# Robot vacuum mop with lidar

## Who it is for
- Households with hard floors and some short carpet, who want daily sweeping and mopping without attending to it.
- A middle-priced product: cost counts in every piece.
- 300,000 a year. We tool up and assemble on our own lines; electrical units may be bought.

## Where it must go
- Drives into a gap 400 mm wide and turns round there; only soft parts may touch the sides.
- Passes under furniture with 110 mm of clearance.
- Crosses door sills of 15 mm.
- Drives at 0.25 m/s or more, also in dark rooms.
- Weighs no more than 4 kg without water.

## What it must do
- Suction: 2,800 Pa at the fan.
- Holds 350 ml of dust and 250 ml of water.
- Mops with the same pressure from full tank to empty, and loosens dried drops.
- Runs 1.8 hours on a charge, from our 14.4 V battery system; rated power 40 W.

## Safety
- Stops at stairs, on touching furniture ahead or beside it, when wedged from above, and when lifted.
- IEC 60335-1 and 60335-2-2. The battery can be reached only with a tool.

## Care
- Emptying, filling, washing the cloth and clearing hair need no tools.
- Dust, sand, hair and splashes are normal.

## Our existing dock
- Two sprung contacts, 88 mm apart, 47 mm behind the docked machine's front edge, working 7 to 12 mm above the floor.
- Supplies 20 V at 1.2 A, and guides the machine in by infrared at 38 kHz.

**Design reasoning**

## A round body, because it must turn in 400 mm
Two driven wheels on the middle axis let the machine turn on the spot. A round body then needs only its own diameter, 352 mm. A D-shaped one reaches into corners better, but its front corners may lie no more than 200 mm from the turning centre. With as much reach ahead as to each side, that makes it 283 mm wide and costs a fifth of the width that wheels, roller and bin share. I take the round body, and let a side brush sweep 43 mm past the rim at the front right.

## Bin in the middle, scanner behind it
The scanner needs a free view all round, so it stands on top. With its cap it is 41 mm tall. Over the bin, whose lid ends at 78 mm, it would reach 119 mm. To stay under 110 mm the bin would lose 9 mm over some 130 cm², or 117 ml, and fall to about 280 ml. Behind the bin the scanner sinks into the body, and the turret ends at 97 mm.

The rest follows. Caster, battery and main board lie in front, the roller just ahead of the axle, the blower beside the scanner, and the water tank under the rear.

## Wheels that follow the floor over a sill
Once the belly rides up on a sill, fixed wheels would lose the floor. Each wheel therefore hangs on a trailing arm 55.8 mm long, which drops 28 degrees, or 25.5 mm. A spring of about 20 N pulls a lever of 26.7 mm, which gives 20 × 26.7 / 55.6 = 9.6 N at the tyre. The robot's weight holds the arm on its upper stop in normal driving.

The arm is also the gear case. A 370-size motor at 5,000 rpm drives through 12:48, 12:52 and 12:42, or 60.7:1. The wheel turns at 82 rpm, which is 0.3 m/s on a 70 mm tyre. Two equal stages would need wheels of about 93 teeth; in module 0.8 that is 75 mm, larger than the tyre.

- **Driving:** on carpet without the mop, a drag of 0.15 of the weight takes 0.09 N m per wheel. On hard floor, the wet cloth and rolling take about 0.07. The drive gives 0.15 rated.
- **Sill:** with all 38 N on the wheels, each needs 19 N × 28.7 mm = 0.55 N m to climb 15 mm from rest. The peak is 0.5. A run-up at 0.3 m/s adds 0.17 J, worth 4.6 mm of lift. A smooth tyre would need a friction coefficient of 1.4, so the TPE tread has blocks that must hook the edge.
- **Teeth:** at peak the last mesh carries 0.5 / 0.0168 = 30 N, about 24 MPa in the teeth.
- **Bearing:** the 688 ball bearing beside the wheel sees about 30 N from the robot's weight, far below its static rating of about 600 N.

The bumper's lower edge lies 19 mm up. Ramp ribs, a sloping caster nose and skids on roller guard and tank lead the sill under the body.

## A roller that floats and a bin that still seals
The roller must touch both hard floor and carpet, so its carrier swings 3.6 degrees either way on two pivots, about 3 mm at the roller. A silicone bellows joins it to the bin's well and seals on the bin. A 390-size motor at 10,000 rpm and 8:1 gives 1,250 rpm and 0.05 N m, or 2.6 N at the blades' tips. I allow 2 N for rubbing.

Air passes bin, pleated filter and suction duct to a bought 30 W blower rated at 2,800 Pa. Foam and silicone seals close the joints up to the blower, and a rubber flap keeps the dirt in when the blower stops.

## Mop pressure that does not depend on the water
If the tank's weight pressed the cloth, 2.3 N would vanish as it drains. So the tank is fixed to the chassis, and four springs of about 1 N press a separate plate down.

To loosen dried drops the plate is shaken. A crank that forces 1.5 mm at 10,000 a minute would need 0.1 kg × 0.75 mm × (1,047 rad/s)² = 82 N. A sealed motor with a 2.8 g weight at 2.3 mm gives 7 N and needs no linkage. The price is a movement of only about 0.1 mm.

A micro pump feeds two drip nozzles through a closed gallery in the tank, so there are no hoses.

## Keeping the nose down
Tank and mop sit behind the axle, and the open lid swings its weight back too. A steel plate of 110 × 38 × 6 mm, about 193 g, lies on the battery bay 100 mm ahead of the axle. It adds 1.9 × 100 / 132 = 1.4 N to the caster. I estimate that 0.5 N remains there with the lid open, so without the plate the nose would lift. So thin a margin needs more than an estimate: before release the moments of all pieces about the axle must be summed with a full tank, and the plate enlarged if they fall short.

## Knowing when to stop
Six infrared sensors watch for stairs; the front pair leads the caster roller by 25 mm. The rear pair looks down between wheels and tank, 31 mm behind the axle; without it the machine could back off an edge and fall on someone. The control backs at no more than 0.1 m/s. With 0.05 s to react and braking at 1 m/s², the machine then stops within 5 + 5 = 10 mm. Ahead, at 0.3 m/s, the same braking would take 15 + 45 = 60 mm, and the caster would drop over the edge. To stop within the front pair's 25 mm, the control must brake at 0.3² / (2 × 0.01) = 4.5 m/s². That takes 3.85 kg × 4.5 = 17 N at the tyres; at peak the drives give 2 × 0.5 / 0.035 = 29 N. The bumper slides 4 mm back against a leaf spring, and two levers break light beams. V slots turn a knock from the side into the same travel. The turret's cap floats 1 mm over a switch, and each wheel arm works a switch near the end of its drop.

## Materials for 300,000 sets
At 45 s a shot, 300,000 large shells take 3,750 of a year's 8,760 press hours, so one cavity each is enough, and moulding wins for nearly every plastic piece. It asks for walls near 2.2 mm, about a degree of draft, and openings that close along the pull or with few slides.

- Chassis, lid, gear arms and wheel housings are PC-ABS, for stiffness and toughness.
- The hidden ducts and the bumper are ABS; bin and tank are PC.
- Gears pair acetal with nylon.
- Leaf spring, charging pads and counterweight are stamped.
- Motors, blower, scanner, pump, battery, filter, sensors and bearings are bought.

## Leads and power
One board across the front has 20 sockets round its edge. Leads from the rear run forward between bin well and wheel housings. Only those of the rear stair sensors pass outside the housings, and join the leads of the side pair. Four 18650 cells hold 14.4 × 3.2 = 46 Wh. The charger turns the dock's 20 V into 1.1 A for the pack.

## Building it and looking after it
Wheel drives, roller module and mop are built aside. The chassis takes wheels, caster, roller module, ducts, blower, scanner, counterweight and board. The finished top is lowered on and screwed from below; then come bumper, battery, bottom cover, roller, guard and side brush. The mop module slides on from the rear.

The bin lifts out under the lid, the guard and caster axle unclip, the tank has two clips, and the cloth peels off hook tape.

The side brush pulls off by hand; a screw would ask for a driver whenever hair winds round the shaft. Two nylon fingers in its hub hook over a button on the shaft. They bend by 0.23 mm, which strains them by 1.5 × 0.9 × 0.23 / 3.9² = 2%, and let go at about 10 N.

## Check against the brief
- **400 mm gap:** met; 352 mm over the bumper band.
- **110 mm clearance:** met, 97 mm, or 99 mm if the scanner rises for the tank.
- **15 mm sill:** missed from rest, and to be tested with a run-up. From rest the drive is slightly short, with 0.5 against 0.55 N m, so the gearing must rise by an eighth, to 68:1, which still gives 0.27 m/s. A wheel that drops behind a sill can also report a lifted robot, so the control takes it for a lift only after 0.5 s, or 150 mm at full speed.
- **Speed:** met, 0.3 m/s at rated motor speed, or 0.27 m/s with the higher gearing; the scanner brings its own laser, so it needs no room light.
- **Mass:** met, 3.6 kg, or about 3.7 kg with the larger pack.
- **Suction:** met at the fan by the blower's rating at 30 W, but missed within 40 W in all. The 8.6 W at most then left for it give about 2,800 × (8.6 / 30)^(2/3) = 1,220 Pa: does the buyer accept full suction in short spells only? Less reaches the floor.
- **Dust:** met, about 400 ml beside filter and lid wells.
- **Water:** missed. 22,400 mm² × 11.2 mm is 251 ml, but spring wells, gallery and ribs leave about 235 ml. Made 2 mm deeper inside, the tank holds 235 × 13.2 / 11.2 = 277 ml; the scanner may have to rise as much.
- **Mopping:** spring pressure is independent of the water; dried drops are to be tested. The mop must come off for carpet, which someone has to attend to: does the buyer accept that, or want a costlier plate that lifts itself?
- **1.8 h and 40 W:** missed at rated load. The pack allows 25.6 W on average, and all motors, the pump and the scanner would then draw about 61 W, or 31.4 W without the blower. The control must hold the blower to 40 - 31.4 = 8.6 W, less the board's own draw, which is still to be worked out. That keeps to 40 W in all, but the pack must grow to 40 × 1.8 / 14.4 = 5 Ah, in a larger bay that must still find room between caster and roller. That leaves no reserve, so a run on one charge must show that it lasts.
- **Stopping:** to be tested, also when wedged or lifted. The bumper's beam breaks after about 3 mm, too late to stop from full speed without a knock. The control must therefore slow down near what the scanner sees, and the force of a knock on lower furniture has to be worked out. At stairs ahead, a test must show that the tyres grip well enough to brake at 4.5 m/s², on dusty and wet floors too; if they slip, the caster drops over the edge, and the speed must come down to 0.25 m/s, which needs only 0.25² / (2 × 0.0125) = 2.5 m/s². At stairs behind, the machine stops 31 - 10 = 21 mm before its wheels reach the edge. The cloth then hangs free and no longer bears the tail, so this must be tried with a full tank.
- **No tools:** met for bin, tank, cloth, roller, caster and side brush; a test must show that the brush's clip holds in use.
- **Battery:** met, behind six screws.
- **Dock:** contact positions met, with pads 88 mm apart, 176 - 129 = 47 mm behind the front edge and 9.4 mm up; homing to be tested.
- **Standards, sand and splashes:** to be tested. **Cost:** not costed.

I have not yet drawn the larger pack, the deeper tank and the higher gearing into the model that follows. They hold up its release.

design.py (build123d, millimetres) builds the pieces and their assembly, and ends with product, the parts list, where each made piece names the folder of its shop programs. Its other words: bodies: what moves as one, the first standing still; joins: how the copies of a body hold; joints: a tree, each at 0 in the pose drawn; after: joints that move first; holds_by: the pair that keeps a setting, or hand, or load; lifted: off the floor for this move; stops: copies that meet at the end of a range; couples: gears, screws, belts and cables; followers: pushed along until they touch; rolls: how it runs on the floor; springs: their two ends; cables: drawn only; order: each copy with the way it comes from, and how far; show: about six seconds of the product at work; comes_out: pulls right out; along: threaded on before the wire is fixed; bends: pressed aside as the other moves; limbs: a latch, tab or flap that bends as part of its piece; yearly: how many are made in a year; spec: the ratings, loads, sizes and flows of such a product; drives: what moves each axis; tools: tool points with their payload. Part 1 of 4:

FILE: design.py
"""Robot vacuum mop with a rear lidar. It drives toward -y; its right side is -x."""
import math

from build123d import *


WALL, DRAFT = 2.2, 1
SIDES = (1, -1)  # left, right
PILOT, CLEAR, BOSS = 2.3, 3.2, 6  # for thread-forming screws of 2.9
SMALL_PILOT, SMALL_CLEAR, SMALL_BOSS = 1.75, 2.5, 4.4  # for thread-forming screws of 2.2


def polar(r, degrees, centre=(0, 0)):
    return centre[0] + r * math.cos(math.radians(degrees)), centre[1] + r * math.sin(math.radians(degrees))


def both(*spots):
    """Each spot on the left side, then on the right."""
    return [(side * x, y) for x, y in spots for side in SIDES]


# Skin
BUMPER_R, SHELL_R, LID_R = 176, 174, 161
TOP, RIM_TOP, DECK_TOP, DECK_Z, TROUGH_Z, LEDGE_TOP = 81, 80.6, 78.6, 75.9, 76.3, 74
BUMPER_END, SHELL_END, BAND_END = 11, 19, -14  # y
STRIP_Z, BAND_Z, BAND_TOP = 19, 22.7, 28  # the strip's underside passes a sill of 18
TURRET, TURRET_D, TURRET_HOLE, TURRET_TOP = (0, 113), 70, 79, 97
SCAN_Z, SCAN_TOP, TURRET_POSTS = 83.5, 90, ((270, 7.4), (30, 11), (150, 11))  # bearing and width, in degrees
KEY, KEY_SIZE, KEY_PITCH = (0, -113), (21, 43), 22
WINDOW_SIZE, WINDOW_Z = (39, 14), 59
WINDOWS = (270, 193)  # bearings: dock receiver; wall sensor
GRILLE_Y, SPEAKER_BEARING = ((80, 107), (110, 134)), 39  # exhaust on the right, speaker on the left

# Chassis and its fixing points
COVER_Z, FLOOR_Z, FLOOR_TOP, SHELL_Z, SEAT_Z = 10, 23, 25.5, 25.7, 33
CHASSIS_R, COVER_R, COVER_END, COVER_T, KEEL_Z = 168, 156, 43.5, 2.5, 14
TOWERS, TOWER_SEAT = both((68, -130), (150, 56), (48, 152)), 58
COVER_SCREWS, COVER_SEAT = both((27, -142), (84, -63), (90, 32)), 15
CLIFF_SIZE, CLIFF_Z, CLIFF_TOP = (17, 7.5), 18, 29  # the front pair leads the caster by 25, within which the machine must stop
CLIFFS = [(*polar(161.5, 270 + side * 14), side * 14) for side in SIDES] + [(side * 155.3, y, side * 90) for y in (-37, 31) for side in SIDES]  # front, side and rear pairs
PADS, PAD_SIZE, PAD_SEAT, PAD_REACH, PAD_HOLE = both((44, -129)), 18, 16.5, 13.5, (28, -135)
BAY, BAY_ROOF = (-62.4, 84, -116.4, -77.6), 35
PACK, PACK_SIZE = (5.5, -97), (135, 38, 20)  # four 18650 cells, two by two
WEIGHT, WEIGHT_SIZE, WEIGHT_T, WEIGHT_Z = (14, -100), (110, 38, 4), 6, BAY_ROOF + WALL + 2  # keeps the nose down without the mop, and with the lid open
WEIGHT_HOLES, WEIGHT_HOLE_D = both((25, 0)), 6.5
PACK_SOCKET, PACK_SOCKET_SIZE, PACK_SOCKET_TOP, PACK_PLUG_Z, POLE_PITCH = (79.5, -106), (7, 13), 40.4, 23, 4

# Bumper mechanism
BUMP_TRAVEL, BUMP_ASIDE = 4, 2
BUMPER_POSTS = [polar(164.5, 270 + side * a) for a in (24, 52, 88) for side in SIDES]
STRIP_PEGS, STRIP_SEAT = both((155.5, 5)), BAND_Z - 1.9
LEVER_PIVOT, LEVER_Z, LEVER_SPRING_X, LEVER_FLAG_X, LEVER_SEAT_Y = (30, -146), 30.5, 39, 52, -130
LEVER_SWING, LEVER_FLAG = 11.5, [(-2, 0), (4, 0), (4, 11.2), (2, 11.7), (-2, 11.7)]  # with the bumper right back and aside; the flag's outline
LEAF_BOSS, LEAF_SEAT, LEAF_Y, LEAF_T = (0, -155), 42.4, -162.4, 0.3
LEAF_MID, LEAF_WING, LEAF_WIDE, LEAF_ANGLE, LEAF_BEND = 8, 40, 8, 5.5, 1.5
RECEIVER_SCREWS, SENSOR_SEAT, WALL_SCREW = both((15, -152)), 54, (-155.5, -22)

# Lid hinge and what is screwed to the top shell
HINGE_X, HINGE_Y, HINGE_Z, HINGE_WIDE, HINGE_PIN, LID_SWING = 74.5, 126, 75.3, 22, (3, 30), 95
NECK_R, NECK_T, NECK_PAD, NECK_PAD_T = 14.4, 4.3, (54, 100, 86, 111.5), 1.1
STOP_SCREWS, STOP_EDGE = ((56.5, 118), (91.5, 116.8)), (TURRET[1] + 0.4, 75.1)  # either side of a neck; y and z of the edge that stops it
REAR_SCREWS, REAR_SEAT = both((58, 138), *STOP_SCREWS), 70
CAP_SCREWS, CAP_SEAT, CAP_FLOAT = both((40, 90), (40, 136)), 73.2, 1
TURRET_SWITCH, TURRET_SCREW, TURRET_SEAT = (0, 152), (11, 152), 60
COIL_D, COIL_WIRE, COIL_LENGTH = 7.6, 0.4, 6.6  # four under the turret cap and four on the mop plate, 1 N each
KEY_SCREWS, KEY_SEAT = both((27, KEY[1])), 70.2

# Gears: module, teeth of the pinion, teeth of the wheel
STAGES = ((0.5, 12, 48), (0.6, 12, 52), (0.8, 12, 42))
IDLER_TEETH, SOCKET_TEETH, SHIFT, BACKLASH = 40, 24, 0.3, 0.14
CASE_SPLIT, CASE_DEEP, PIN_D, PIN_LONG, PIN_SEAT = 10, 16, 2, 16, 1.98
FACE_370, FACE_390 = (2, 6.4, 17, 3), (2.3, 10, 16, 2.5)  # RK-370 and RS-390 motors: shaft, boss, pitch and thread of the two holes
ARM_PIN_Z, CASE_PIN_Z = -0.6, 0.8
PIN_1 = STAGES[0][0] * sum(STAGES[0][1:]) / 2
PIN_2 = PIN_1 + STAGES[1][0] * sum(STAGES[1][1:]) / 2
ARM_LENGTH = PIN_2 + STAGES[2][0] * sum(STAGES[2][1:]) / 2
IDLER_PIN = PIN_1 + STAGES[1][0] * (STAGES[1][1] + IDLER_TEETH) / 2
ROLLER_REACH = IDLER_PIN + STAGES[1][0] * (IDLER_TEETH + SOCKET_TEETH) / 2

# Drive wheels
WHEEL_R, WHEEL_WIDE, TRACK, TREAD_BLOCKS = 35, 20, 240, 18
ARM_X, PIVOT_Z, ARM_DROP, ARM_R = (TRACK + WHEEL_WIDE) // 2 + 1, 40, 28, (15, 21.3)
ARM_SLOPE = math.degrees(math.asin((PIVOT_Z - WHEEL_R) / ARM_LENGTH))
PIVOT_Y = -ARM_LENGTH * math.cos(math.radians(ARM_SLOPE))
ARM_LUGS = [(16, -19.3), polar(23.7, 54, (ARM_LENGTH, 0)), polar(23.7, -45, (ARM_LENGTH, 0))]
WELL, STEP_X, STEP_TOP, HOOD_TOP = (105, 150.2, -74.2, 40.2), 133.5, 62, 73.5
HOUSING_SCREWS = [(138, -80), (120, 46)]
HOOK_R, HOOK_HALF, SPRING_X, SPRING_D, SPRING_LENGTH = 27.5, 2.5, 139, 7, 76
HOOK = polar(HOOK_R, 90 + ARM_DROP / 2, (PIVOT_Y, PIVOT_Z))  # y, z
HOOK_FOOT = [(15.5, 4.5, 3), (10, 9.5), (12, -8), (15.5, -HOOK_HALF, 3)]  # where the spring's lever flares into the gear arm: along, across, radius
SPRING_Y = HOOK[0] - 1.8
DROP_SCREW, DROP_SEAT, DROP_FACE, DROP_STROKE = (146, -33.5), 67, -50.5, 1.5
DROP_TIP, DROP_Z, FINGER_R, FINGER_LEAD = -54, 65.3, 28, 11  # the finger stands so many degrees ahead of the spring's lever

# Caster
CASTER, CASTER_WELL, CASTER_ROOF, CASTER_TOP = (0, -140), 19.5, 31, 46
CASTER_R, CASTER_WIDE, CASTER_TRAIL = 10, 16, 8

# Main roller and its carrier
ROLLER_Y, ROLLER_R, ROLLER_X, ROLLER_LENGTH, FINS, FIN_TWIST = -16, 19, -12, 148, 6, 25
CARRIER, CARRIER_Z, SHOULDER_Z, CHAMBER_R = (-102.7, 75, -40.5, 15), 9, 18, 20.5
CARRIER_PIVOT, CARRIER_ARM_X, CARRIER_FLOAT = (-66, 28.8), 46, 3.6
BLOCK_X, BLOCK_SCREW_Y, BLOCK_SEAT, SQUARE_DEEP, DRIVE_END = 53, -58.5, FLOOR_TOP - 2, 4.8, 96
DRIVE_SLOPE = 36
ROLLER_MOTOR = polar(ROLLER_REACH, 180 - DRIVE_SLOPE, (ROLLER_Y, ROLLER_R))  # y, z
CASE_LUGS = [(0, 18.5), (30, -17.9), polar(13.6, 40, (ROLLER_REACH, 0))]
CASE_SCREWS = [(-4, 32), (9, 14)]  # y, z
THROAT_HALF, THROAT_TOP, THROAT, THROAT_SIZE = 44, 41, (6.1, 30.1), (78, 15, 4)  # y, z of its middle; its face lies at 45 degrees
SEAL_HIGH, SEAL_GAP, SEAL_BULGE = 9.4, 1.4, 5  # from the carrier to the bin's well; from the well to the bin; of the bellows' fold
GUARD_Z, WIRES_X, WIRE_Y, WIRE_Z, WIRE_D, LATCHES_X, LIP_Y = 6.8, (ROLLER_X - 25, ROLLER_X + 25), (-35, -1.5), 5.3, 1.2, (-56, 56), 4.2

# Side brush
BRUSH, BRUSH_HUB, BRUSH_ARM, BRUSH_Z, BRUSH_DROOP = (-109, -94), 10.5, 20, 7, 8
TUFT_D, TUFT_ROOT, TUFT_LONG = 2.8, 1.5, 65
TUFT = [(45, -0.6, 2.4, 4, 2.8), (60, -3, 1.4, 6.5, 2.6), (75, -8, 1.2, 9, 2.4)]  # x, y, z, width, height; the tips trail
BRUSH_ARMS = (221, 341, 101)
BRUSH_MOTOR, BRUSH_SCREWS = (-87.5, -98), [(-103, -114), (-124, -84), (-80, -77)]

# Bin and air way
TUB, BIN, BIN_TOP, BIN_LATCH, BIN_LEDGE = (99, -26, 61.2), (92.5, -22.8, 53), 75, (8, 24), 9.5
BIN_SLOPE, HOOD_Z, FLAP_SIZE, FLAP_BAND, FLAP_SWING = 46.6, 51, (84, 22.5, 0.5), 5.3, 50  # y + z of the bin's slope; the niche over its inlet; its flap
JOINT_FOAM, JOINT_GAP = 1.4, 0.95  # gaskets under the bin's lid and the suction duct, free and squeezed
FILTER_Z, FILTER_SIZE, FILTER_DEEP, FILTER_RIM, BIN_MAGNET, BIN_SENSOR = 52, (106, 28), 11, 1, (80, 44.5), (84, 72)
DUCT = [(-62, 56.6), (62, 56.6), (62, 72), (52, 88), (30, 98), (-18, 99), (-44, 131), (-70, 131), (-82, 119), (-82, 95), (-62, 75)]
DUCT_SCREWS = [(66, 78), (18, 104), (-87.5, 107)]
BLOWER, BLOWER_R, BLOWER_Z, BLOWER_TOP, BLOWER_SEAT = (-58, 107), 35, 38, 55.5, 44
BLOWER_SCREWS = [polar(40, a, BLOWER) for a in (40, 150, 255)]
EXHAUST, EXHAUST_R, EXHAUST_SCREWS, NOZZLE = (-100, 66), 170.7, [(-110, 61), (-135, 61)], (72, 92)
LIDAR_Z, LIDAR_MOTOR, LIDAR_SCREWS = 56, (48, 113), [(-14, 151), (28, 146), (68, 103), (-10, 75.5)]
SPEAKER_R, SPEAKER_EAR = 158, 22

# Mop
TANK_R, TANK_Y, TANK_FOOT, TANK_Z, TANK_TOP, BAY_Y, WATER_X = 172, 44, 7.1, 9.5, 22.7, 102, (-114, 56)
STUDS, TONGUES_X, FILLER = both((128, 80)), (-60, 40), (-85, 75)
GROMMETS, CLIP_ARC = both((141, 68), (50, 145)), (14, 24.4)
CLIP = [(163, 50.4), (162.2, 47), (162.2, 33), (163.1, 33), (165.2, 36.8), (165.2, 37.7), (164.2, 37.45), (164.2, 43), (165.1, 44.8)]  # its barb leans back, so that a pull draws it in
CLIP_LUG = [(164.4, 37.8), (167.6, 38.6), (167.2, 43.7), (165.2, 43.7), (164.4, 42.3)]
MOP_MOTOR, MOP_PLAY, MOP_FLOAT, PLINTH_HALF, CLAMP_EAR = (91, 72, 12.3), 0.75, 1.5, 12.4, 9.8
PUMP, PORTS_X, PORT_Z, CONTACTS, CONTACT_EAR = (58.8, 77, 61, BAY_Y - 3.5), (73, 63), 14.5, (108, 76), 14  # inlet, outlet
CLOTH_T, CLOTH_EDGE, CLOTH_CORNER, DRIP_HOLES = 3, (TANK_R - 2, 60), 5, both((42, BAY_Y + 1.2))
PLATE_Y, TAPES, TAPE_SIZE = 53.2, [(0, 72), (0, 150), *both((104, 72), (80, 114))], (60, 20, 0.7)

# Main board
BOARD = [(-64, -46), (-64, -121), (-58, -121), (-58, -138), (-52, -144), (52, -144), (58, -138), (58, -121), (85, -121), (102, -104), (102, -77), (14, -77), (14, -46)]
BOARD_Z, BOARD_T, SHIELD_TOP, SHIELD_T = 53, 1.6, 66, 1.1
BOARD_SCREWS = [(-30, -64), (-46, -100), (80, -86), *both((32, -124))]
SOCKETS = {  # the middle of each mouth on the board's edge, and the bearing that it faces
    "blower": (-53, -46, 90), "lidar": (-38.5, -46, 90), "mop": (-26, -46, 90), "speaker": (-15, -46, 90), "bin": (-5, -46, 90), "turret": (5, -46, 90), "roller": (22, -77, 90),
    "right wheel": (-64, -67, 180), "wall": (-64, -82, 180), "right cliff": (-64, -92, 180), "side brush": (-64, -102, 180), "right front cliff": (-64, -113, 180),
    "left wheel": (102, -86.3, 0), "left cliff": (102, -99.3, 0), "battery": (92.5, -113.5, 315), "left front cliff": (76.5, -121, 270),
    "left bump": (44, -144, 270), "dock": (25, -144, 270), "receiver": (-25, -144, 270), "right bump": (-44, -144, 270)}


# ---------------------------------------------------------------- sketches and features

def outline(points, r=0):
    """A polygon with its corners rounded to r, or to a corner's third number."""
    with BuildSketch(mode=Mode.PRIVATE) as sketch:
        Polygon(*[p[:2] for p in points], align=None)
        for p in points:
            if radius := p[2] if len(p) > 2 else r:
                fillet(sketch.vertices().sort_by_distance((*p[:2], 0))[0], radius)
    return sketch.sketch


def rect(x0, x1, y0, y1, r=0):
    return outline([(x0, y0), (x1, y0), (x1, y1), (x0, y1)], r)


def patch(at, wide, long, r=0):
    return rect(at[0] - wide / 2, at[0] + wide / 2, at[1] - long / 2, at[1] + long / 2, r)


def disc(at, d):
    with BuildSketch(mode=Mode.PRIVATE) as sketch:
        with Locations(at):
            Circle(d / 2)
    return sketch.sketch


def hull(*circles):
    """The outline round circles (x, y, r), given anticlockwise."""
    pairs = list(zip(circles, circles[1:] + circles[:1]))
    ways = [math.degrees(math.atan2(b[1] - a[1], b[0] - a[0]) - math.acos((a[2] - b[2]) / math.dist(a[:2], b[:2]))) for a, b in pairs]
    with BuildSketch(mode=Mode.PRIVATE) as sketch:
        with BuildLine():
            for (a, b), way, then in zip(pairs, ways, ways[1:] + ways[:1]):
                Line(polar(a[2], way, a), polar(b[2], way, b))
                CenterArc(b[:2], b[2], way, (then - way) % 360)
        make_face()
    return sketch.sketch


def slot(a, b, wide):
    return hull((*a, wide / 2), (*b, wide / 2))


def pill(at, wide, long):
    """A slot along y."""
    return slot((at[0], at[1] - (long - wide) / 2), (at[0], at[1] + (long - wide) / 2), wide)


def common(first, *others):
    """What the sketches share."""
    with BuildSketch(mode=Mode.PRIVATE) as sketch:
        add(first)
        for other in others:
            add(other, mode=Mode.INTERSECT)
    return sketch.sketch


def segment(r, y):
    """The part of a disc that lies behind y."""
    return common(disc((0, 0), 2 * r), rect(-200, 200, y, 200))


def flatted(d, flat, flats=1):
    """A shaft's section with one or two flats."""
    return common(disc((0, 0), d), rect(-d, d, -d if flats == 1 else -flat, flat))


def teeth(module, count, shift, turn=0):
    """Involute teeth of 20 degrees; with turn 0 a tooth points along x, with 0.5 a gap."""
    pitch, pressure = module * count / 2, math.radians(20)
    base, tip, root = pitch * math.cos(pressure), pitch + module * (0.95 + shift), pitch - module * (1.25 - shift)
    thick = module * (math.pi / 2 + 2 * shift * math.tan(pressure)) - BACKLASH / 2
    involute = lambda a: math.tan(a) - a
    half = lambda r: math.degrees(thick / 2 / pitch + involute(pressure) - involute(math.acos(min(1, base / r))))
    flank, step = [root, (root + tip) / 2, tip], 360 / count
    with BuildSketch(mode=Mode.PRIVATE) as sketch:
        with BuildLine(mode=Mode.PRIVATE) as tooth:
            rise, fall = ([polar(r, way * half(r)) for r in flank] for way in (-1, 1))
            ThreePointArc(*rise)
            Line(rise[2], fall[2])
            ThreePointArc(*fall)
            Line(fall[0], polar(root, step - half(root)))
        make_face([e.rotate(Axis.Z, (k + turn) * step) for k in range(count) for e in tooth.edges()])
    return sketch.sketch


def prism(sketch, z0, z1, draft=DRAFT, on=Plane.XY):
    """A sketch at z0, drawn to z1; it narrows that way by its draft."""
    solid = extrude(sketch, abs(z1 - z0), dir=(0, 0, 1), taper=draft, mode=Mode.PRIVATE).solid()
    return solid.mirror(Plane.XY).moved(on.location * Pos(0, 0, z0)) if z1 < z0 else solid.moved(on.location * Pos(0, 0, z0))


def pad(sketches, z0, z1, draft=DRAFT, on=Plane.XY, mode=Mode.ADD):
    add([prism(s, z0, z1, draft, on) for s in (sketches if isinstance(sketches, list) else [sketches])], mode=mode)


def pocket(sketches, z0, z1, draft=DRAFT, on=Plane.XY):
    pad(sketches, z0, z1, draft, on, Mode.SUBTRACT)


def turned(profile, arc=(0, 360)):
    """A profile of (r, z) or (r, z, corner radius), revolved about z."""
    return revolve(Plane.XZ * outline(profile), Axis.Z, arc[1] - arc[0], mode=Mode.PRIVATE).solid().rotate(Axis.Z, arc[0])


def ring(profile, spots=((0, 0),), arc=(0, 360), on=Plane.XY, mode=Mode.ADD):
    solid = turned(profile, arc)
    add([solid.moved(on.location * Pos(*spot)) for spot in spots], mode=mode)


def groove(profile, spots=((0, 0),), arc=(0, 360), on=Plane.XY):
    ring(profile, spots, arc, on, Mode.SUBTRACT)


def posts(spots, d, tip, root, draft=0.6, on=Plane.XY, mode=Mode.ADD):
    """Round bosses, d across at their tip."""
    ring([(0, tip), (d / 2, tip), (d / 2 + abs(root - tip) * math.tan(math.radians(draft)), root), (0, root)], spots, on=on, mode=mode)


def bores(spots, d, floor, mouth, draft=0, on=Plane.XY):
    """Round holes, d across at their floor."""
    posts(spots, d, floor, mouth, draft, on, Mode.SUBTRACT)


def pilots(spots, mouth, depth, d=PILOT, on=Plane.XY, mode=Mode.SUBTRACT):
    """Blind screw holes with a lead-in, d across at half depth; depth is negative for those that go down."""
    lead, taper = math.copysign(0.4, depth), abs(depth) / 2 * math.tan(math.radians(0.6))
    ring([(0, mouth), (d / 2 + 0.3, mouth), (d / 2 + taper, mouth + lead), (d / 2 - taper, mouth + depth), (0, mouth + depth)], spots, on=on, mode=mode)


def lofted(size, *levels):
    """A rounded oblong (width, length, radius), lofted straight through levels of (grown by, y, z)."""
    wide, long, r = size
    with BuildPart(mode=Mode.PRIVATE) as body:
        for grown, y, z in levels:
            with BuildSketch(Plane.XY.offset(z)):
                with Locations((0, y)):
                    RectangleRounded(wide + 2 * grown, long + 2 * grown, r + grown)
        loft(ruled=True)
    return body.part


def handed_outlines(points):
    """A polygon on the left side, and its mirror image."""
    return [outline(points), outline([(-x, y) for x, y in points[::-1]])]


def facing(bearing, z=0):
    """A plane whose z points outward at that bearing, and whose y points up."""
    return Plane((0, 0, z), x_dir=(*polar(1, bearing + 90), 0), z_dir=(*polar(1, bearing), 0))


def arm_plane(side):
    """A gear arm's frame: z outboard from the motor's face, x toward the wheel."""
    return Plane((side * ARM_X, PIVOT_Y, PIVOT_Z), x_dir=(0, *polar(1, -ARM_SLOPE)), z_dir=(side, 0, 0))


DRIVE_PLANE = Plane((CARRIER[1], *ROLLER_MOTOR), x_dir=(0, *polar(1, -DRIVE_SLOPE)), z_dir=(1, 0, 0))
ROLLER_PLANE = Plane((ROLLER_X, ROLLER_Y, ROLLER_R), x_dir=DRIVE_PLANE.x_dir, z_dir=(1, 0, 0))
THROAT_PLANE = Plane((0, *THROAT), x_dir=(1, 0, 0), z_dir=(0, 1, 1))
FILTER_PLANE = Plane((0, BIN[2] - (BIN_TOP - FILTER_Z) * math.tan(math.radians(DRAFT)), FILTER_Z), x_dir=(-1, 0, 0), z_dir=(0, *polar(1, -DRAFT)))
FLAP_PLANE = Plane(THROAT_PLANE.from_local_coords((0, -17, SEAL_HIGH + WALL + SEAL_GAP + 2)), THROAT_PLANE.x_dir, THROAT_PLANE.z_dir)
TUFT_PLANE = Plane((BRUSH_HUB, 0, BRUSH_Z), x_dir=(0, 1, 0), z_dir=(1, 0, -math.tan(math.radians(BRUSH_DROOP))))
SPEAKER_SCREWS = [polar(SPEAKER_EAR, SPEAKER_BEARING + side * 90, polar(SPEAKER_R, SPEAKER_BEARING)) for side in SIDES]
CONTACT_SCREWS = [(CONTACTS[0], CONTACTS[1] + side * CONTACT_EAR) for side in SIDES]
BEAM_SCREWS = both((LEVER_FLAG_X, -123))
WEIGHT_SCREWS = [(WEIGHT[0] + x, WEIGHT[1] + y) for x, y in WEIGHT_HOLES]
PAD_SCREWS = [(x + side * PAD_REACH, y) for x, y in PADS for side in SIDES]


# ---------------------------------------------------------------- skin

def flank(r, z):
    """The outer line of bumper and shell, from the foot at z to the rim."""
    return [(r, z), (r - 0.9, 71.5, 35), (r - 4.3, RIM_TOP, 0.8)]


def seal_niche(inset, top, front=-10):
    """Sets the middle of the slope back, for the throat's bellows; inset counts from the outside of the shell's well."""
    slope, half = sum(THROAT) + (SEAL_HIGH + inset) * math.sqrt(2), THROAT_HALF + 4 + inset
    return prism(outline([(-30, 20), (slope - 20, 20), (slope - top, top), (-30, top)]), -60, 60, 0, Plane.YZ) & prism(rect(-half, half, front, 40), 20, 60)


def throat_cut(high=0):
    """An upright opening through a wall that lies so far off the carrier's face."""
    return THROAT_PLANE.location * Pos(0, 0, high) * lofted(THROAT_SIZE, (0.14, 5, -5), (-0.06, -5, 5))


def well_body(half, y0, y1, r, top, inset):
    """The bin's shape: a shelf over the roller, a slope for the inlet, a deep rear. inset counts from the outside of the shell's well."""
    shelf, floor, shift = 45 + inset, 26 + inset, inset * math.tan(math.radians(22.5))
    with BuildPart(mode=Mode.PRIVATE) as body:
        pad(rect(-half, half, y0, y1, r), top, floor)
        pocket(outline([(-40, 20), (21 + inset + shift, 20), (-4 + shift, shelf), (-20.5 + shift, shelf), (-40, shelf + 19.5 + shift)]), -110, 110, 0, Plane.YZ)
        add(seal_niche(inset, shelf), mode=Mode.SUBTRACT)
    return body.part


def well_room():
    return well_body(TUB[0] - WALL, TUB[1] + WALL, TUB[2] - WALL, 4, DECK_TOP, WALL)


def rear_outline(inset):
    """Ends the rear wall, and curls it in behind the bumper's gap."""
    y = SHELL_END + inset
    return outline([(-190, 190), (-190, y + 30 + inset), (-171 + inset, y, 7 - inset), (171 - inset, y, 7 - inset), (190, y + 30 + inset), (190, 190)])


def skirt_cut():
    return prism(rect(-200, 200, -200, -15), FLOOR_Z, 70, 3.5)


def grille_slots(side):
    """Two columns of five slots, drawn along x."""
    columns = [prism(rect(y0, y1, 30, 66), side * 180, side * 95, 1, Plane.YZ) for y0, y1 in GRILLE_Y]
    return [turned([(168, z - 0.95), (176, z - 1.15), (176, z + 1.15), (168, z + 0.95)], (10, 170)) & column for column in columns for z in range(40, 57, 4)]


def gate_room(r, bearing):
    """A niche from below in the trough's wall, for what is left of a rim's gate"""
    return prism(rect(r - 8, r - 5.3, -3.5, 3.5), TROUGH_Z - WALL, TROUGH_Z + 1.8, 3).rotate(Axis.Z, bearing)


def cap_flange(more):
    with BuildSketch(mode=Mode.PRIVATE) as sketch:
        add(patch(TURRET, 92 + 2 * more, 58 + 2 * more, 6 + more))
        add(disc(TURRET, 81 + 2 * more))
    return sketch.sketch


def hinge_slots():
    """Room for each neck of the lid, and for the rib that stops it"""
    necks = [prism(patch(at, HINGE_WIDE + 0.8, 26.6), DECK_TOP, 69) for at in both((HINGE_X, HINGE_Y - 6.1))]
    return necks + [prism(rect(*sorted(side * x for x, _ in STOP_SCREWS), STOP_EDGE[0] - 0.5, STOP_EDGE[0] + 4.2), DECK_TOP, STOP_EDGE[1] - 0.5) for side in SIDES]


def neck_pads(more):
    """Where the lid is thicker round its necks"""
    x0, x1, y0, y1 = NECK_PAD
    return [rect(*sorted((side * (x0 - more), side * (x1 + more))), y0 - more, y1 + more, 4 + more) for side in SIDES]


DECK_RIBS = [*[((x, TUB[1] + 1), (x, -math.sqrt(146.5 ** 2 - x * x))) for x in (-85, -42, 42, 85)], ((-106, -88), (106, -88)), ((-42, -58), (42, -58)),
             *[((x, TUB[2] - 1), (x, 112)) for x in (-93, 93)], *[((side * 48, 96), (side * 123, 96)) for side in SIDES],
             *[((x, TUB[2] + 0.5), (x, 70)) for x in (-55, 55)]]  # the last two keep the suction duct down


def make_top_shell():
    hinges = both((HINGE_X, HINGE_Y))
    with BuildPart() as rear_room:
        ring([(0, 24), (SHELL_R - WALL, 24), (SHELL_R - 3, 70), (SHELL_R - 4.5, TROUGH_Z - WALL), (155.3, TROUGH_Z - WALL), (155.2, DECK_Z), (0, DECK_Z)])
        pad(rear_outline(WALL), SHELL_Z - 1, TOP, mode=Mode.INTERSECT)
    with BuildPart() as shell:
        # rear wall with its rim, front deck with the ledge that the bumper rides over
        ring([(0, SHELL_Z), *flank(SHELL_R, SHELL_Z), (LID_R + 0.7, RIM_TOP), (LID_R + 0.6, DECK_TOP), (0, DECK_TOP)], arc=(0, 180))
        pad(rear_outline(0), SHELL_Z - 1, TOP, mode=Mode.INTERSECT)
        ring([(0, SHELL_Z), (157.8, SHELL_Z), (157, LEDGE_TOP), (148, LEDGE_TOP), (147.9, DECK_TOP), (0, DECK_TOP)])
        groove([(0, 24), (155.6, 24), (154.8, LEDGE_TOP - WALL), (145.8, LEDGE_TOP - WALL), (145.7, DECK_Z), (0, DECK_Z)])
        add([rear_room.part, skirt_cut()], mode=Mode.SUBTRACT)
        groove([(157.6, TROUGH_Z), (SHELL_R - 6, TROUGH_Z), (SHELL_R - 5.9, TOP), (157.5, TOP)], arc=(7.9, 172.1))
        add([gate_room(SHELL_R, 90), *grille_slots(1), *grille_slots(-1)], mode=Mode.SUBTRACT)
        # the bin's well, open to the throat and to the suction duct
        add(well_body(*TUB, 6.2, DECK_TOP, 0))
        add(well_room(), mode=Mode.SUBTRACT)
        add(throat_cut(SEAL_HIGH), mode=Mode.SUBTRACT)
        pocket(rect(-65, 65, 55.5, 66), 24, DECK_Z)
        # two ribs hold the bin against the filter's gasket
        add([prism(rect(x - 1.2, x + 1.2, TUB[1] + 1, BIN[1] + 0.42), 46, BIN_TOP - 1.5) & well_body(*TUB, 6.2, DECK_TOP, 1) for x in (-70, 70)])
        # seat of the turret cap, which floats on four posts, each in a spring's well
        seat, well = CAP_SEAT - CAP_FLOAT, CAP_SEAT - COIL_LENGTH
        pad(cap_flange(0.5 + WALL), DECK_Z + 1, seat - WALL)
        posts(CAP_SCREWS, COIL_D + 3.8, well - 1.5, seat - 1)
        pocket(cap_flange(0.6), DECK_TOP, seat)
        bores(CAP_SCREWS, COIL_D + 0.6, well, seat, 1)
        posts(CAP_SCREWS, 5.6, CAP_SEAT + 2, well)
        bores([TURRET], TURRET_D, 68, TOP)
        bores([TURRET_SWITCH], 4, seat - WALL, seat)
        pilots(CAP_SCREWS, CAP_SEAT + 2, -7.6)
        # hinge slots, pin seats and cups for the rear cover
        pad([patch(at, HINGE_PIN[1] + 4, 7.4, 1) for at in hinges], DECK_Z + 0.3, HINGE_Z - 3.6)
        posts(REAR_SCREWS, 11, REAR_SEAT - WALL, DECK_Z + 1)
        pad([slot((x, y), (x, HINGE_Y + 2.5), WALL) for x, y in both(*[(HINGE_X + side * (HINGE_PIN[1] / 2 + 0.9), 120) for side in SIDES])], DECK_Z + 0.3, REAR_SEAT - 0.5)
        pad(neck_pads(2.5), DECK_Z + 0.5, DECK_Z - 0.9)
        pocket(neck_pads(0.4), DECK_TOP, DECK_TOP - NECK_PAD_T - 0.2)
        add(hinge_slots(), mode=Mode.SUBTRACT)
        pocket([patch(at, HINGE_PIN[1] + 0.7, HINGE_PIN[0] + 0.35) for at in hinges], DECK_TOP, HINGE_Z - HINGE_PIN[0] / 2 - 0.05)
        bores(REAR_SCREWS, BOSS + 0.5, REAR_SEAT, TOP, 1)
        bores(REAR_SCREWS, CLEAR, 60, TOP)
        # ribs under the deck
        pad([slot(a, b, 1.5) for a, b in DECK_RIBS], DECK_Z + 0.2, DECK_Z - 4.6)
        # button, and posts down to the chassis
        pocket(pill(KEY, KEY_SIZE[0] + 1, KEY_SIZE[1] + 1), 75, TOP, 0)
        posts(KEY_SCREWS, SMALL_BOSS, KEY_SEAT, DECK_Z + 1)
        pilots(KEY_SCREWS, KEY_SEAT, 6.5, SMALL_PILOT)
        posts(TOWERS[:2], BOSS, TOWER_SEAT, LEDGE_TOP - 0.5)
        posts(TOWERS[2:], BOSS, TOWER_SEAT, DECK_Z + 0.2)
        pilots(TOWERS, TOWER_SEAT, 14)
    return shell.part


def lid_disc():
    ring([(0, DECK_TOP), (LID_R - 0.05, DECK_TOP), (LID_R, TOP - 1), (LID_R - 0.1, TOP, 0.9), (0, TOP)])
    groove([(0, DECK_TOP), (TURRET_HOLE / 2 + 0.1, DECK_TOP), (TURRET_HOLE / 2, TOP - 1), (TURRET_HOLE / 2 + 0.6, TOP), (0, TOP)], [TURRET])


def neck_outline():
    """A goose neck round the rear cover's edge, in y and z; at full swing its spoke meets the rib under that edge."""
    edge, root = (STOP_EDGE[0] - HINGE_Y, STOP_EDGE[1] - HINGE_Z), DECK_TOP + 0.8 - HINGE_Z
    spoke = math.degrees(math.atan2(edge[1], edge[0]) + math.asin(NECK_T / 2 / math.hypot(*edge))) + LID_SWING
    with BuildSketch(mode=Mode.PRIVATE) as sketch:
        Circle(NECK_R + NECK_T)
        Circle(NECK_R, mode=Mode.SUBTRACT)
        add(outline([(0, 0), (0, root), (-30, root), (-30, -30), polar(30, spoke)]), mode=Mode.INTERSECT)
        add(slot((0, 0), polar(NECK_R + NECK_T / 2 - 0.05, spoke), NECK_T))
        Circle(3.1)
    return Pos(HINGE_Y, HINGE_Z) * sketch.sketch


def neck_way(side):
    """A shallow relief under the lid's rear edge, drafted toward the side."""
    inner = HINGE_X - HINGE_WIDE / 2
    return prism(rect(HINGE_Y - 21, HINGE_Y + 8, HINGE_Z - 22, DECK_TOP + 1.35), side * 180, side * inner, 0.65, Plane.YZ)


def make_lid():
    with BuildPart() as lid:
        lid_disc()
        seam = TURRET[1] - 0.3
        pocket(outline([(seam - 0.8, DECK_TOP), (200, DECK_TOP), (200, TOP), (seam - 0.1, TOP), (seam, TOP - 1)]), -170, 170, 0, Plane.YZ)
        pocket(pill(KEY, KEY_SIZE[0] + 1, KEY_SIZE[1] + 1), 75, TOP, 0)
        # hinge necks, each on a pad that spreads its load
        add([neck_way(side) for side in SIDES], mode=Mode.SUBTRACT)
        pad(neck_pads(0), DECK_TOP + 0.6, DECK_TOP - NECK_PAD_T, 60)
        for side in SIDES:
            pad(neck_outline(), side * (HINGE_X - HINGE_WIDE / 2), side * (HINGE_X + HINGE_WIDE / 2), 0, Plane.YZ)
        bores([(HINGE_Y, HINGE_Z)], HINGE_PIN[0] + 0.15, -100, 100, on=Plane.YZ)
    return lid.part


def make_rear_cover():
    with BuildPart() as cover:
        lid_disc()
        pocket(rect(-170, 170, -170, TURRET[1] + 0.2), 75, TOP, 0)
        # bosses, the ribs that stop the lid, and those that keep the hinge pins down
        posts(REAR_SCREWS, BOSS, REAR_SEAT, DECK_TOP)
        y, z = STOP_EDGE
        for side in SIDES:
            pad(outline([(y - 0.15, DECK_TOP), (y, z), (y + 3.4, z + 0.9), (y + 3.6, DECK_TOP)]), *[side * x for x, _ in STOP_SCREWS], 0, Plane.YZ)
        pilots(REAR_SCREWS, REAR_SEAT, 8.8)
        pad([patch(at, 3, 1.6) for side in SIDES for at in both((HINGE_X + side * (HINGE_WIDE / 2 + 2.2), HINGE_Y))], DECK_TOP, HINGE_Z + HINGE_PIN[0] / 2 + 0.05)
    return cover.part


def rim_section(r, inner):
    return [(inner, TROUGH_Z), (r - 6.1, TROUGH_Z), (r - 6.15, RIM_TOP - 0.3), (r - 7.1, RIM_TOP - 0.3), (r - 7.5, TROUGH_Z + 1.4, 1.5), (inner, TROUGH_Z + 1.4)]


def make_rear_rim():
    with BuildPart() as rim:
        ring(rim_section(SHELL_R, 157.8), arc=(8, 172))
    return rim.part


def bumper_ends():
    return prism(rect(-200, 200, -200, BUMPER_END), BAND_Z, 90)


def make_front_rim():
    with BuildPart() as rim:
        ring(rim_section(BUMPER_R, 157), arc=(170, 370))
        add(bumper_ends(), mode=Mode.INTERSECT)
    return rim.part


def band_notch():
    return prism(rect(-200, 200, -200, BAND_END), BAND_Z - 1, BAND_TOP, 5)


def window_cut(bearing):
    (wide, high), flare = WINDOW_SIZE, 35
    mouth = high + 2 + 2 * 30 * math.tan(math.radians(flare))
    return prism(slot((-(wide - high) / 2, 0), ((wide - high) / 2, 0), mouth), BUMPER_R + 30.6, BUMPER_R - 6, flare, facing(bearing, WINDOW_Z))


BUMPER_INSIDE = [(BUMPER_R - 2.7, BAND_Z), (BUMPER_R - 3.5, 68), (BUMPER_R - 4.8, TROUGH_Z - 2)]


def make_bumper():
    with BuildPart() as rib:
        pad(rect(-1, 1, 165, BUMPER_R), TROUGH_Z - 1, 30, 0.55)
        ring([(0, BAND_Z), *[(r + 1, z + 2) for r, z in BUMPER_INSIDE], (0, TROUGH_Z)], mode=Mode.INTERSECT)
    with BuildPart() as bumper:
        ring([*flank(BUMPER_R, BAND_Z), (BUMPER_R - 5.9, RIM_TOP), (BUMPER_R - 6, TROUGH_Z), (153, TROUGH_Z), (153, TROUGH_Z - 2), *BUMPER_INSIDE[::-1]], arc=(170, 370))
        add(bumper_ends(), mode=Mode.INTERSECT)
        add([band_notch(), gate_room(BUMPER_R, 270), *[window_cut(bearing) for bearing in WINDOWS]], mode=Mode.SUBTRACT)
        # posts for the strip's screws, cored from above and tied to the wall; they run in the chassis' notches
        posts(BUMPER_POSTS, 5.6, BAND_Z, TROUGH_Z - 1, 0.55)
        for x, y in BUMPER_POSTS:
            add(rib.part.rotate(Axis.Z, math.degrees(math.atan2(-x, y))))
        bores(BUMPER_POSTS, 3.4, 33, TROUGH_Z, 0.6)
        pilots(BUMPER_POSTS, BAND_Z, 8.5, SMALL_PILOT)
    return bumper.part


def make_window():
    """A pane behind the bumper's opening, with a step that centres it."""
    wide, high = WINDOW_SIZE
    on = facing(WINDOWS[0], WINDOW_Z)
    (r0, z0), (r1, z1) = BUMPER_INSIDE[:2]
    with BuildPart() as pane:
        pad(slot((-(wide - high) / 2, 0), ((wide - high) / 2, 0), high + 1), BUMPER_R - 5.5, BUMPER_R, on=on)
        ring([(0, z0), (r0, z0), (r1, z1), (0, z1)], mode=Mode.INTERSECT)
        pad(slot((-(wide - high) / 2 + 0.6, 0), ((wide - high) / 2 - 0.6, 0), high - 3.4), BUMPER_R - 5, BUMPER_R - 2.5, on=on)
    return pane.part


def make_band():
    with BuildPart() as band:
        r = BUMPER_R
        ring([(r - 2.8, BAND_Z), (r - 2.4, BAND_Z), (r - 2.4, BAND_Z - 0.9), (r - 1.4, BAND_Z - 0.9), (r - 1.4, BAND_Z), (r + 0.2, BAND_Z), (r + 0.1, BAND_TOP, 0.6), (r - 2.7, BAND_TOP)], arc=(180, 360))
        pad(rect(-200, 200, -200, BAND_END - 0.1), BAND_Z - 1, BAND_TOP + 1, 5, mode=Mode.INTERSECT)
    return band.part


def make_strip():
    under = BAND_Z - WALL
    with BuildPart() as strip:
        r = BUMPER_R
        ring([(160.8, under), (r - 3.6, under), (r - 3.2, STRIP_Z), (r - 0.2, STRIP_Z, 0.6), (r - 0.02, BAND_Z - 1.2), (r, BAND_Z), (160.8, BAND_Z)], arc=(170, 370))
        pad(rect(-200, 200, -200, BUMPER_END), BAND_Z, STRIP_Z - 1, mode=Mode.INTERSECT)
        groove([(r - 2.5, BAND_Z - 1), (r - 1.3, BAND_Z - 1), (r - 1.3, BAND_Z), (r - 2.5, BAND_Z)], arc=(184.2, 355.8))
        # pegs that end the bumper's travel
        pad([patch((x + math.copysign(2, x), y - 0.5), 12, 11, 2) for x, y in STRIP_PEGS], BAND_Z, under)
        posts(STRIP_PEGS, 4, FLOOR_TOP - 0.1, BAND_Z, 0)
        bores(BUMPER_POSTS, SMALL_CLEAR, STRIP_Z, BAND_Z)
        bores(BUMPER_POSTS, 4.8, STRIP_SEAT, under)
        bores([(CASTER[0], CASTER[1] - BUMP_TRAVEL)], 2 * CASTER_WELL, STRIP_Z, BAND_Z)
        # notches that keep clear of the cliff sensors over the bumper's travel
        pocket([cliff_outline(*at, CLIFF_SIZE[0] + 10, CLIFF_SIZE[1] + 9.8) for at in CLIFFS], under, BAND_Z, 0)
    return strip.part


def make_turret_cap():
    r = TURRET_D / 2
    with BuildPart() as cap:
        pad(cap_flange(0), CAP_SEAT, CAP_SEAT + 2)
        ring([(r, CAP_SEAT), (r + 3.6, CAP_SEAT), (r + 3.4, TOP, 2), (r + 1.8, SCAN_Z), (r, SCAN_Z)], [TURRET])
        groove([(0, CAP_SEAT), (r + 1.2, CAP_SEAT), (r + 1, TOP - 0.5), (r + 0.3, SCAN_Z), (0, SCAN_Z)], [TURRET])
        ring([(r - 2.3, SCAN_TOP), (r - 0.1, SCAN_TOP), (r - 0.3, TURRET_TOP - 0.8, 4.5), (14, TURRET_TOP, 200), (0, TURRET_TOP), (0, TURRET_TOP - WALL), (14, TURRET_TOP - WALL, 200), (r - 2.5, TURRET_TOP - 3, 2.3)], [TURRET])
        for bearing, wide in TURRET_POSTS:
            ring([(r + 1.6, TOP - 3), (r + 1.6, SCAN_Z), (r - 0.3, SCAN_TOP + 1.5), (r - 2, SCAN_TOP + 1.5), (r - 1.8, SCAN_Z - 0.5)], [TURRET], (bearing - wide / 2, bearing + wide / 2))
        bores(CAP_SCREWS, 6.2, CAP_SEAT, DECK_TOP)
    return cap.part


KEYS = [(KEY[0], KEY[1] + side * KEY_PITCH / 2) for side in SIDES]


def make_button():
    """A rocker on two torsion arms, with a plunger over each key switch."""
    foot = KEY_SEAT - 1.2
    with BuildPart() as button:
        pad(pill(KEY, KEY_SIZE[0] + 0.2, KEY_SIZE[1] + 0.2), foot, TOP, 0.6)
        fillet(button.edges().group_by(Axis.Z)[-1], 0.6)
        pocket(pill(KEY, KEY_SIZE[0] - 3, KEY_SIZE[1] - 3), foot, TOP - 1.8)
        groove([(0, TOP - 0.3), (5, TOP - 0.25), (7.5, TOP), (0, TOP)], KEYS)
        # arms and plungers
        pad([slot((x, y), (x * 0.37, y), 1.4) for x, y in KEY_SCREWS] + [disc(at, 8) for at in KEY_SCREWS], foot, KEY_SEAT, 0)
        bores(KEY_SCREWS, SMALL_CLEAR, foot, KEY_SEAT)
        posts(KEYS, 2.4, BOARD_Z + BOARD_T + 5.3, TOP - 1)
    return button.part


def cover_body(inset, foot):
    """Round in front, with a chamfer that the ramps hand a sill on to; narrow between the wheels."""
    x, y, top, r = WELL[0] + 3.5 - inset, -59.5 - inset, FLOOR_Z - 0.2, COVER_R - inset
    with BuildPart(mode=Mode.PRIVATE) as body:
        pad(outline([(-170, -170), (170, -170), (170, y), (x, y, 3 + inset), (x, COVER_END - inset, 6 - inset), (-x, COVER_END - inset, 6 - inset), (-x, y, 3 + inset), (-170, y)]), top, foot, 5)
        ring([(0, foot), (COVER_R - 5.2 - inset / 4, foot), (r - 0.8, foot + 3 - inset / 2), (r, top), (0, top)], mode=Mode.INTERSECT)
    return body.part


def cliff_outline(x, y, turn, wide, long):
    return Pos(x, y) * Rot(0, 0, turn) * patch((0, 0), wide, long, 1.5)


def tongue_notches():
    return [prism(patch((x, COVER_END), 21, 10), FLOOR_Z, TANK_TOP - 2.2, 3) for x in TONGUES_X]


RAMPS, RAMP_R, RAMP_TOP = [270 + side * a for a in (9, 19, 36) for side in SIDES], 167, 19.5


def ramp_blank(bearing):
    return prism(rect(COVER_R - 7, RAMP_R + 1, -1.2, 1.2), FLOOR_Z - 0.2, COVER_Z).rotate(Axis.Z, bearing)


def make_bottom_cover():
    """The underside"""
    top, inside = FLOOR_Z - 0.2, COVER_Z + COVER_T
    with BuildPart() as cover:
        add(cover_body(0, COVER_Z))
        # ribs that lift the nose over a sill
        slope = turned([(COVER_R - 6, COVER_Z), (COVER_R - 2, COVER_Z), (RAMP_R - 0.1, RAMP_TOP - 1), (RAMP_R, RAMP_TOP), (COVER_R + 0.5, RAMP_TOP), (COVER_R + 0.4, top), (COVER_R - 6, top)])
        add([ramp_blank(bearing) & slope for bearing in RAMPS])
        add(cover_body(WALL, inside), mode=Mode.SUBTRACT)
        add(prism(disc(CASTER, 2 * CASTER_WELL + 4), inside, top) & cover_body(1, inside))
        pocket(disc(CASTER, 2 * CASTER_WELL), COVER_Z, top)
        posts(COVER_SCREWS, 10, COVER_SEAT, inside, 3)
        pad([patch((PACK[0] + dx, PACK[1]), 1.4, 34) for dx in (-55, -20, 20, 55)], inside, COVER_Z + 3)
        pad([patch((PACK[0] + PACK_SIZE[0] / 2 + 1.2, PACK[1] + side * 10), 1.8, 10) for side in SIDES], inside, top)
        bores(COVER_SCREWS, 6.4, COVER_SEAT - 2, COVER_Z, 2)
        bores(COVER_SCREWS, CLEAR, COVER_Z, COVER_SEAT)
        # openings for the roller, a finger behind each tab of its guard, the side brush and the charging pads
        pocket([rect(CARRIER[0] - 1.3, DRIVE_END, -48, 19.5, 2), *[patch((x, 26), 22, 23, 5) for x in LATCHES_X], disc(BRUSH, 12.6)], COVER_Z, inside, 0)
        pocket([patch(at, PAD_SIZE + 0.6, PAD_SIZE + 0.6) for at in PADS], COVER_Z, inside, 0)
        add(tongue_notches(), mode=Mode.SUBTRACT)
    return cover.part


# ---------------------------------------------------------------- chassis

def well_outline(side, inset):
    x0, x1, y0, y1 = WELL
    return rect(*sorted((side * (x0 + inset), side * (x1 - inset))), y0 + inset, y1 - inset, 3.4 - inset)


def trunnion_seats(side):
    """The two round seats of a gear arm: the motor's sleeve and the cover's stub."""
    seats = [(28.3, WELL[0] - 2, WELL[0] + 5), (8.3, WELL[1] - 5, WELL[1] + 2)]
    return [prism(disc((PIVOT_Y, PIVOT_Z), d), side * x0, side * x1, 0, Plane.YZ) for d, x0, x1 in seats]


def duct_outline(inset):
    with BuildSketch(mode=Mode.PRIVATE) as sketch:
        add(outline(DUCT, 4))
        if inset:
            offset(amount=-inset)
    return sketch.sketch


def exhaust_outline(inset):
    return rect(-180, EXHAUST[0] - inset, EXHAUST[1] + inset, 180, 3.5 - inset)


RIBS = [  # from boss to boss
    [polar(170, 110), TOWERS[5], BLOWER_SCREWS[0], LIDAR_SCREWS[0], LIDAR_SCREWS[1], TOWERS[4], polar(170, 70)],
    [polar(170, 95), LIDAR_SCREWS[0], DUCT_SCREWS[1], LIDAR_SCREWS[2], SPEAKER_SCREWS[0], polar(170, 49)],
    [polar(170, 81), LIDAR_SCREWS[1], LIDAR_SCREWS[2], DUCT_SCREWS[0], BIN_SENSOR, CONTACT_SCREWS[1], TOWERS[2], polar(170, 19)],
    [(BAY[1] + 1, -100), polar(163, 316)], [TOWERS[0], polar(163, 301)], [TOWERS[1], polar(163, 239)], [BRUSH_SCREWS[0], polar(163, 223.5)],
    [(-18, BAY[3] + 1), (-18, -52)], [(2, BAY[3] + 1), (2, -52)]]

def make_chassis():
    housing_screws = both(*HOUSING_SCREWS)
    pivots, seats = both(LEVER_PIVOT), both((LEVER_SPRING_X, LEVER_SEAT_Y))
    inside, weight_posts, (x0, x1, y0, y1) = FLOOR_TOP - 1, WEIGHT_Z + WEIGHT_T - 0.2, BAY
    with BuildPart() as walls:
        # lower halves of the wheel wells, the suction duct and the exhaust
        pad([well_outline(side, -0.3) for side in SIDES], inside, PIVOT_Z)
        pad(duct_outline(-0.15), inside, SEAT_Z - JOINT_GAP)
        pad(common(exhaust_outline(-0.2), disc((0, 0), 2 * EXHAUST_R + 0.4)), inside, BLOWER_Z)
        pocket([well_outline(side, WALL) for side in SIDES], PIVOT_Z, inside)
        pocket(duct_outline(WALL), SEAT_Z, inside)
        pocket(exhaust_outline(WALL), BLOWER_Z, inside)
        add([seat for side in SIDES for seat in trunnion_seats(side)], mode=Mode.SUBTRACT)
        # inner walls behind the shell and the bumper, low before the speaker
        for r, top, arc in [(170, 62, (10.5, 23.5)), (170, 30, (23, 55)), (170, 62, (54.5, 122.5)), (170, 62, (160.5, 169.5)), (163, 66, (223, 240.5)), (163, 66, (299.5, 317))]:
            with BuildSketch(mode=Mode.PRIVATE) as wall:
                SlotArc(Edge.make_circle(r, start_angle=arc[0], end_angle=arc[1]), 2.8 if top > SEAT_Z else 2.2)
            pad(wall.sketch, inside, top, 0.8)
        pad([slot(a, b, 1.7) for chain in RIBS for a, b in zip(chain, chain[1:])], inside, FLOOR_TOP + 5)
    with BuildPart() as keel:
        # under the floor: the walls of battery bay and roller chamber, and ribs between them
        with BuildSketch(mode=Mode.PRIVATE) as front:
            add([rect(x0 - WALL, x1 + WALL, y0 - WALL, y1 + WALL, 3), rect(-100, 70, -52.4, -50.2)])
            add([rect(x - 0.8, x + 0.8, y1, -51) for x in (-40, -14, 12, 38)])
            add([rect(*BAY, 0.8), rect(-14, 14, y0 - 5, y0 + 1)], mode=Mode.SUBTRACT)
        with BuildSketch(mode=Mode.PRIVATE) as rear:
            add([rect(-100, 92, 21.2, 23.4), *[rect(x - 0.8, x + 0.8, 22, 35) for x in range(-70, 71, 28)]])
        pad(front.sketch, FLOOR_Z, KEEL_Z)
        pad(rear.sketch, FLOOR_Z, KEEL_Z + 2)
        pad(handed_outlines(CLIP_LUG), FLOOR_Z, KEEL_Z, 0.6)  # the tank's clips catch on these
    low = DUCT_SCREWS + BRUSH_SCREWS + SPEAKER_SCREWS + CONTACT_SCREWS + BEAM_SCREWS + [BIN_SENSOR]
    tall = [(housing_screws, PIVOT_Z), (EXHAUST_SCREWS, BLOWER_Z), (BLOWER_SCREWS, BLOWER_SEAT), (LIDAR_SCREWS[:3], LIDAR_Z), (BOARD_SCREWS, BOARD_Z), ([LEAF_BOSS], LEAF_SEAT), ([TURRET_SCREW], TURRET_SEAT)]
    with BuildPart() as bosses:
        # battery bay, caster well, towers for the top shell
        pad(rect(x0 - WALL, x1 + WALL, y0 - WALL, y1 + WALL, 3), inside, BAY_ROOF + WALL)
        posts([CASTER], 2 * (CASTER_WELL + WALL), CASTER_ROOF + WALL, inside, 1)
        posts([CASTER], 11.5, CASTER_TOP, CASTER_ROOF + 1)
        posts(TOWERS, 10.8, TOWER_SEAT + 2, inside, 0.8)
        for spots, top in [(low, SEAT_Z), *tall, (STUDS, FLOOR_TOP + 4)]:
            posts(spots, BOSS, top, inside)
        posts(housing_screws, 4.4, PIVOT_Z + 1.8, PIVOT_Z, 0)
        posts(RECEIVER_SCREWS + [WALL_SCREW], SMALL_BOSS, SENSOR_SEAT, inside)
        posts(COVER_SCREWS, BOSS, COVER_SEAT, FLOOR_Z)
        posts(PAD_SCREWS, SMALL_BOSS, PAD_SEAT + PAD_T, FLOOR_Z)
        posts(STUDS, BOSS, TANK_TOP - 2.3, FLOOR_Z, 0)
        # the counterweight lies on two ribs; its posts end just below its top, so that the screws clamp it
        pad([pill(at, 1.7, WEIGHT_SIZE[1] - 4) for at in WEIGHT_SCREWS], BAY_ROOF + WALL, WEIGHT_Z)
        posts(WEIGHT_SCREWS, BOSS, weight_posts, BAY_ROOF + 1)
        # pivots and spring seats of the bump levers
        posts(pivots, 5.5, LEVER_Z + 3.8, inside)
        posts(pivots, 8, LEVER_Z - 3.5, inside, 0)
        pad([outline([(x - 4.6, y - 4), (x - 2.9, y - 4), (x - 2.9, y), (x + 2.9, y), (x + 2.9, y - 4), (x + 4.6, y - 4), (x + 4.6, y + 2), (x - 4.6, y + 2)]) for x, y in seats], inside, LEVER_Z + 3.5, 0.6)
    with BuildPart() as cores:
        # rooms from below
        pad(rect(*BAY, 0.8), FLOOR_Z, BAY_ROOF)
        pad(patch(PACK_SOCKET, *[size + 0.3 for size in PACK_SOCKET_SIZE]), BAY_ROOF, BAY_ROOF + WALL, 0)
        posts([CASTER], 2 * CASTER_WELL, CASTER_ROOF, FLOOR_Z, 1)
        posts([CASTER], 7.15, CASTER_TOP, CASTER_ROOF, 0.6)
        posts(TOWERS, 6.6, TOWER_SEAT - WALL, FLOOR_Z, 0.8)
        posts(TOWERS, BOSS + 0.4, TOWER_SEAT, TOWER_SEAT + 2, 5)
        posts(TOWERS, CLEAR, TOWER_SEAT - WALL, TOWER_SEAT, 0)
        # screw holes; tall bosses are cored from below
        pilots(low, SEAT_Z, -8.3, mode=Mode.ADD)
        for spots, top in tall:
            pilots(spots, top + 1.8 * (spots is housing_screws), -8.8, mode=Mode.ADD)
            if top - 10.5 > FLOOR_TOP:
                posts(spots, 2.8, top - 10.5, FLOOR_Z)
        pilots(RECEIVER_SCREWS + [WALL_SCREW], SENSOR_SEAT, -9, SMALL_PILOT, mode=Mode.ADD)
        pilots(pivots, LEVER_Z + 3.8, -8, mode=Mode.ADD)
        pilots(WEIGHT_SCREWS, weight_posts, -8, mode=Mode.ADD)
        pilots(COVER_SCREWS, COVER_SEAT, 8.5, mode=Mode.ADD)
        pilots(PAD_SCREWS, PAD_SEAT + PAD_T, 7, SMALL_PILOT, mode=Mode.ADD)
        pilots(STUDS, TANK_TOP - 2.3, 7.7, mode=Mode.ADD)
        posts(both((BLOCK_X, BLOCK_SCREW_Y)), SMALL_CLEAR, FLOOR_Z, FLOOR_TOP, 0)
        posts(both((BLOCK_X, BLOCK_SCREW_Y)), 4.8, BLOCK_SEAT, FLOOR_Z, 0)
    with BuildPart() as chassis:
        with BuildSketch(Plane.XY.offset(FLOOR_Z)):
            Circle(CHASSIS_R)
            add(common(segment(SHELL_R - 0.3, SHELL_END), rear_outline(0)))
            # notches for the bumper's posts; the strip's pegs centre it in two V slots, which turn a knock from the side into travel
            play = 3.1 + BUMP_ASIDE
            for x, y in BUMPER_POSTS[::2]:
                end = y + 2.8 + BUMP_TRAVEL
                add(handed_outlines([(x - 3.1, -200), (x + play, -200), (x + play, end), (x - play, end), (x - play, y - 4), (x - 3.1, y - 6)]), mode=Mode.SUBTRACT)
            vee = [(0.9, -2), (2.2 + BUMP_ASIDE, BUMP_ASIDE - 0.7), (2.2 + BUMP_ASIDE, 2 + BUMP_TRAVEL)]
            add([outline([(x + u, y + v) for u, v in vee] + [(x - u, y + v) for u, v in vee[::-1]]) for x, y in STRIP_PEGS], mode=Mode.SUBTRACT)
            # openings for roller, brush, contacts, the pads' wires and the cliff sensors
            add(outline([(CARRIER[0] - 1, 21), (CARRIER[0] - 1, -50), (73, -50), (73, -56), (DRIVE_END, -56), (DRIVE_END, 21)], 1.5), mode=Mode.SUBTRACT)
            add([disc(BRUSH, 12.6), patch(CONTACTS, 7.6, 18.6), *[disc(at, 6) for at in both(PAD_HOLE)]], mode=Mode.SUBTRACT)
            add([cliff_outline(*at, CLIFF_SIZE[0] + 0.3, CLIFF_SIZE[1] + 0.3) for at in CLIFFS], mode=Mode.SUBTRACT)
        extrude(amount=FLOOR_TOP - FLOOR_Z)
        add([walls.part, keel.part])
        pocket([common(well_outline(side, WALL), rect(-200, 200, -63, 200)) for side in SIDES], PIVOT_Z, FLOOR_Z - 1)
        add(bosses.part)
        add(cores.part, mode=Mode.SUBTRACT)
    return chassis.part


def make_counterweight():
    """A steel plate on the roof of the battery bay"""
    with BuildPart() as weight:
        with BuildSketch():
            RectangleRounded(*WEIGHT_SIZE)
            with Locations(*WEIGHT_HOLES):
                Circle(WEIGHT_HOLE_D / 2, mode=Mode.SUBTRACT)
        extrude(amount=WEIGHT_T)
    return weight.part


# ---------------------------------------------------------------- drive wheels

def pins(*places):
    return [(x, 0) for x in places]


def motor_holes(face):
    return [(0, side * face[2] / 2) for side in SIDES]


def motor_face(face):
    """The holes that take a motor in a gear case's floor."""
    _, boss, _, thread = face
    bores([(0, 0)], boss + 0.2, 0, 2)
    bores(motor_holes(face), thread + 0.2, 0, 2)


def arm_outline(inset):
    return hull((0, 0, ARM_R[0] - inset), (ARM_LENGTH, 0, ARM_R[1] - inset))


def lugs(spots, length):
    """Screw lugs that reach from each spot into the case's wall."""
    inward = lambda x, y: math.degrees(math.atan2(-y, min(x, length) - x))
    return [slot(at, polar(2, inward(*at), at), 5) for at in spots]


LEVER_LEAN = 90 + ARM_DROP / 2 + ARM_SLOPE
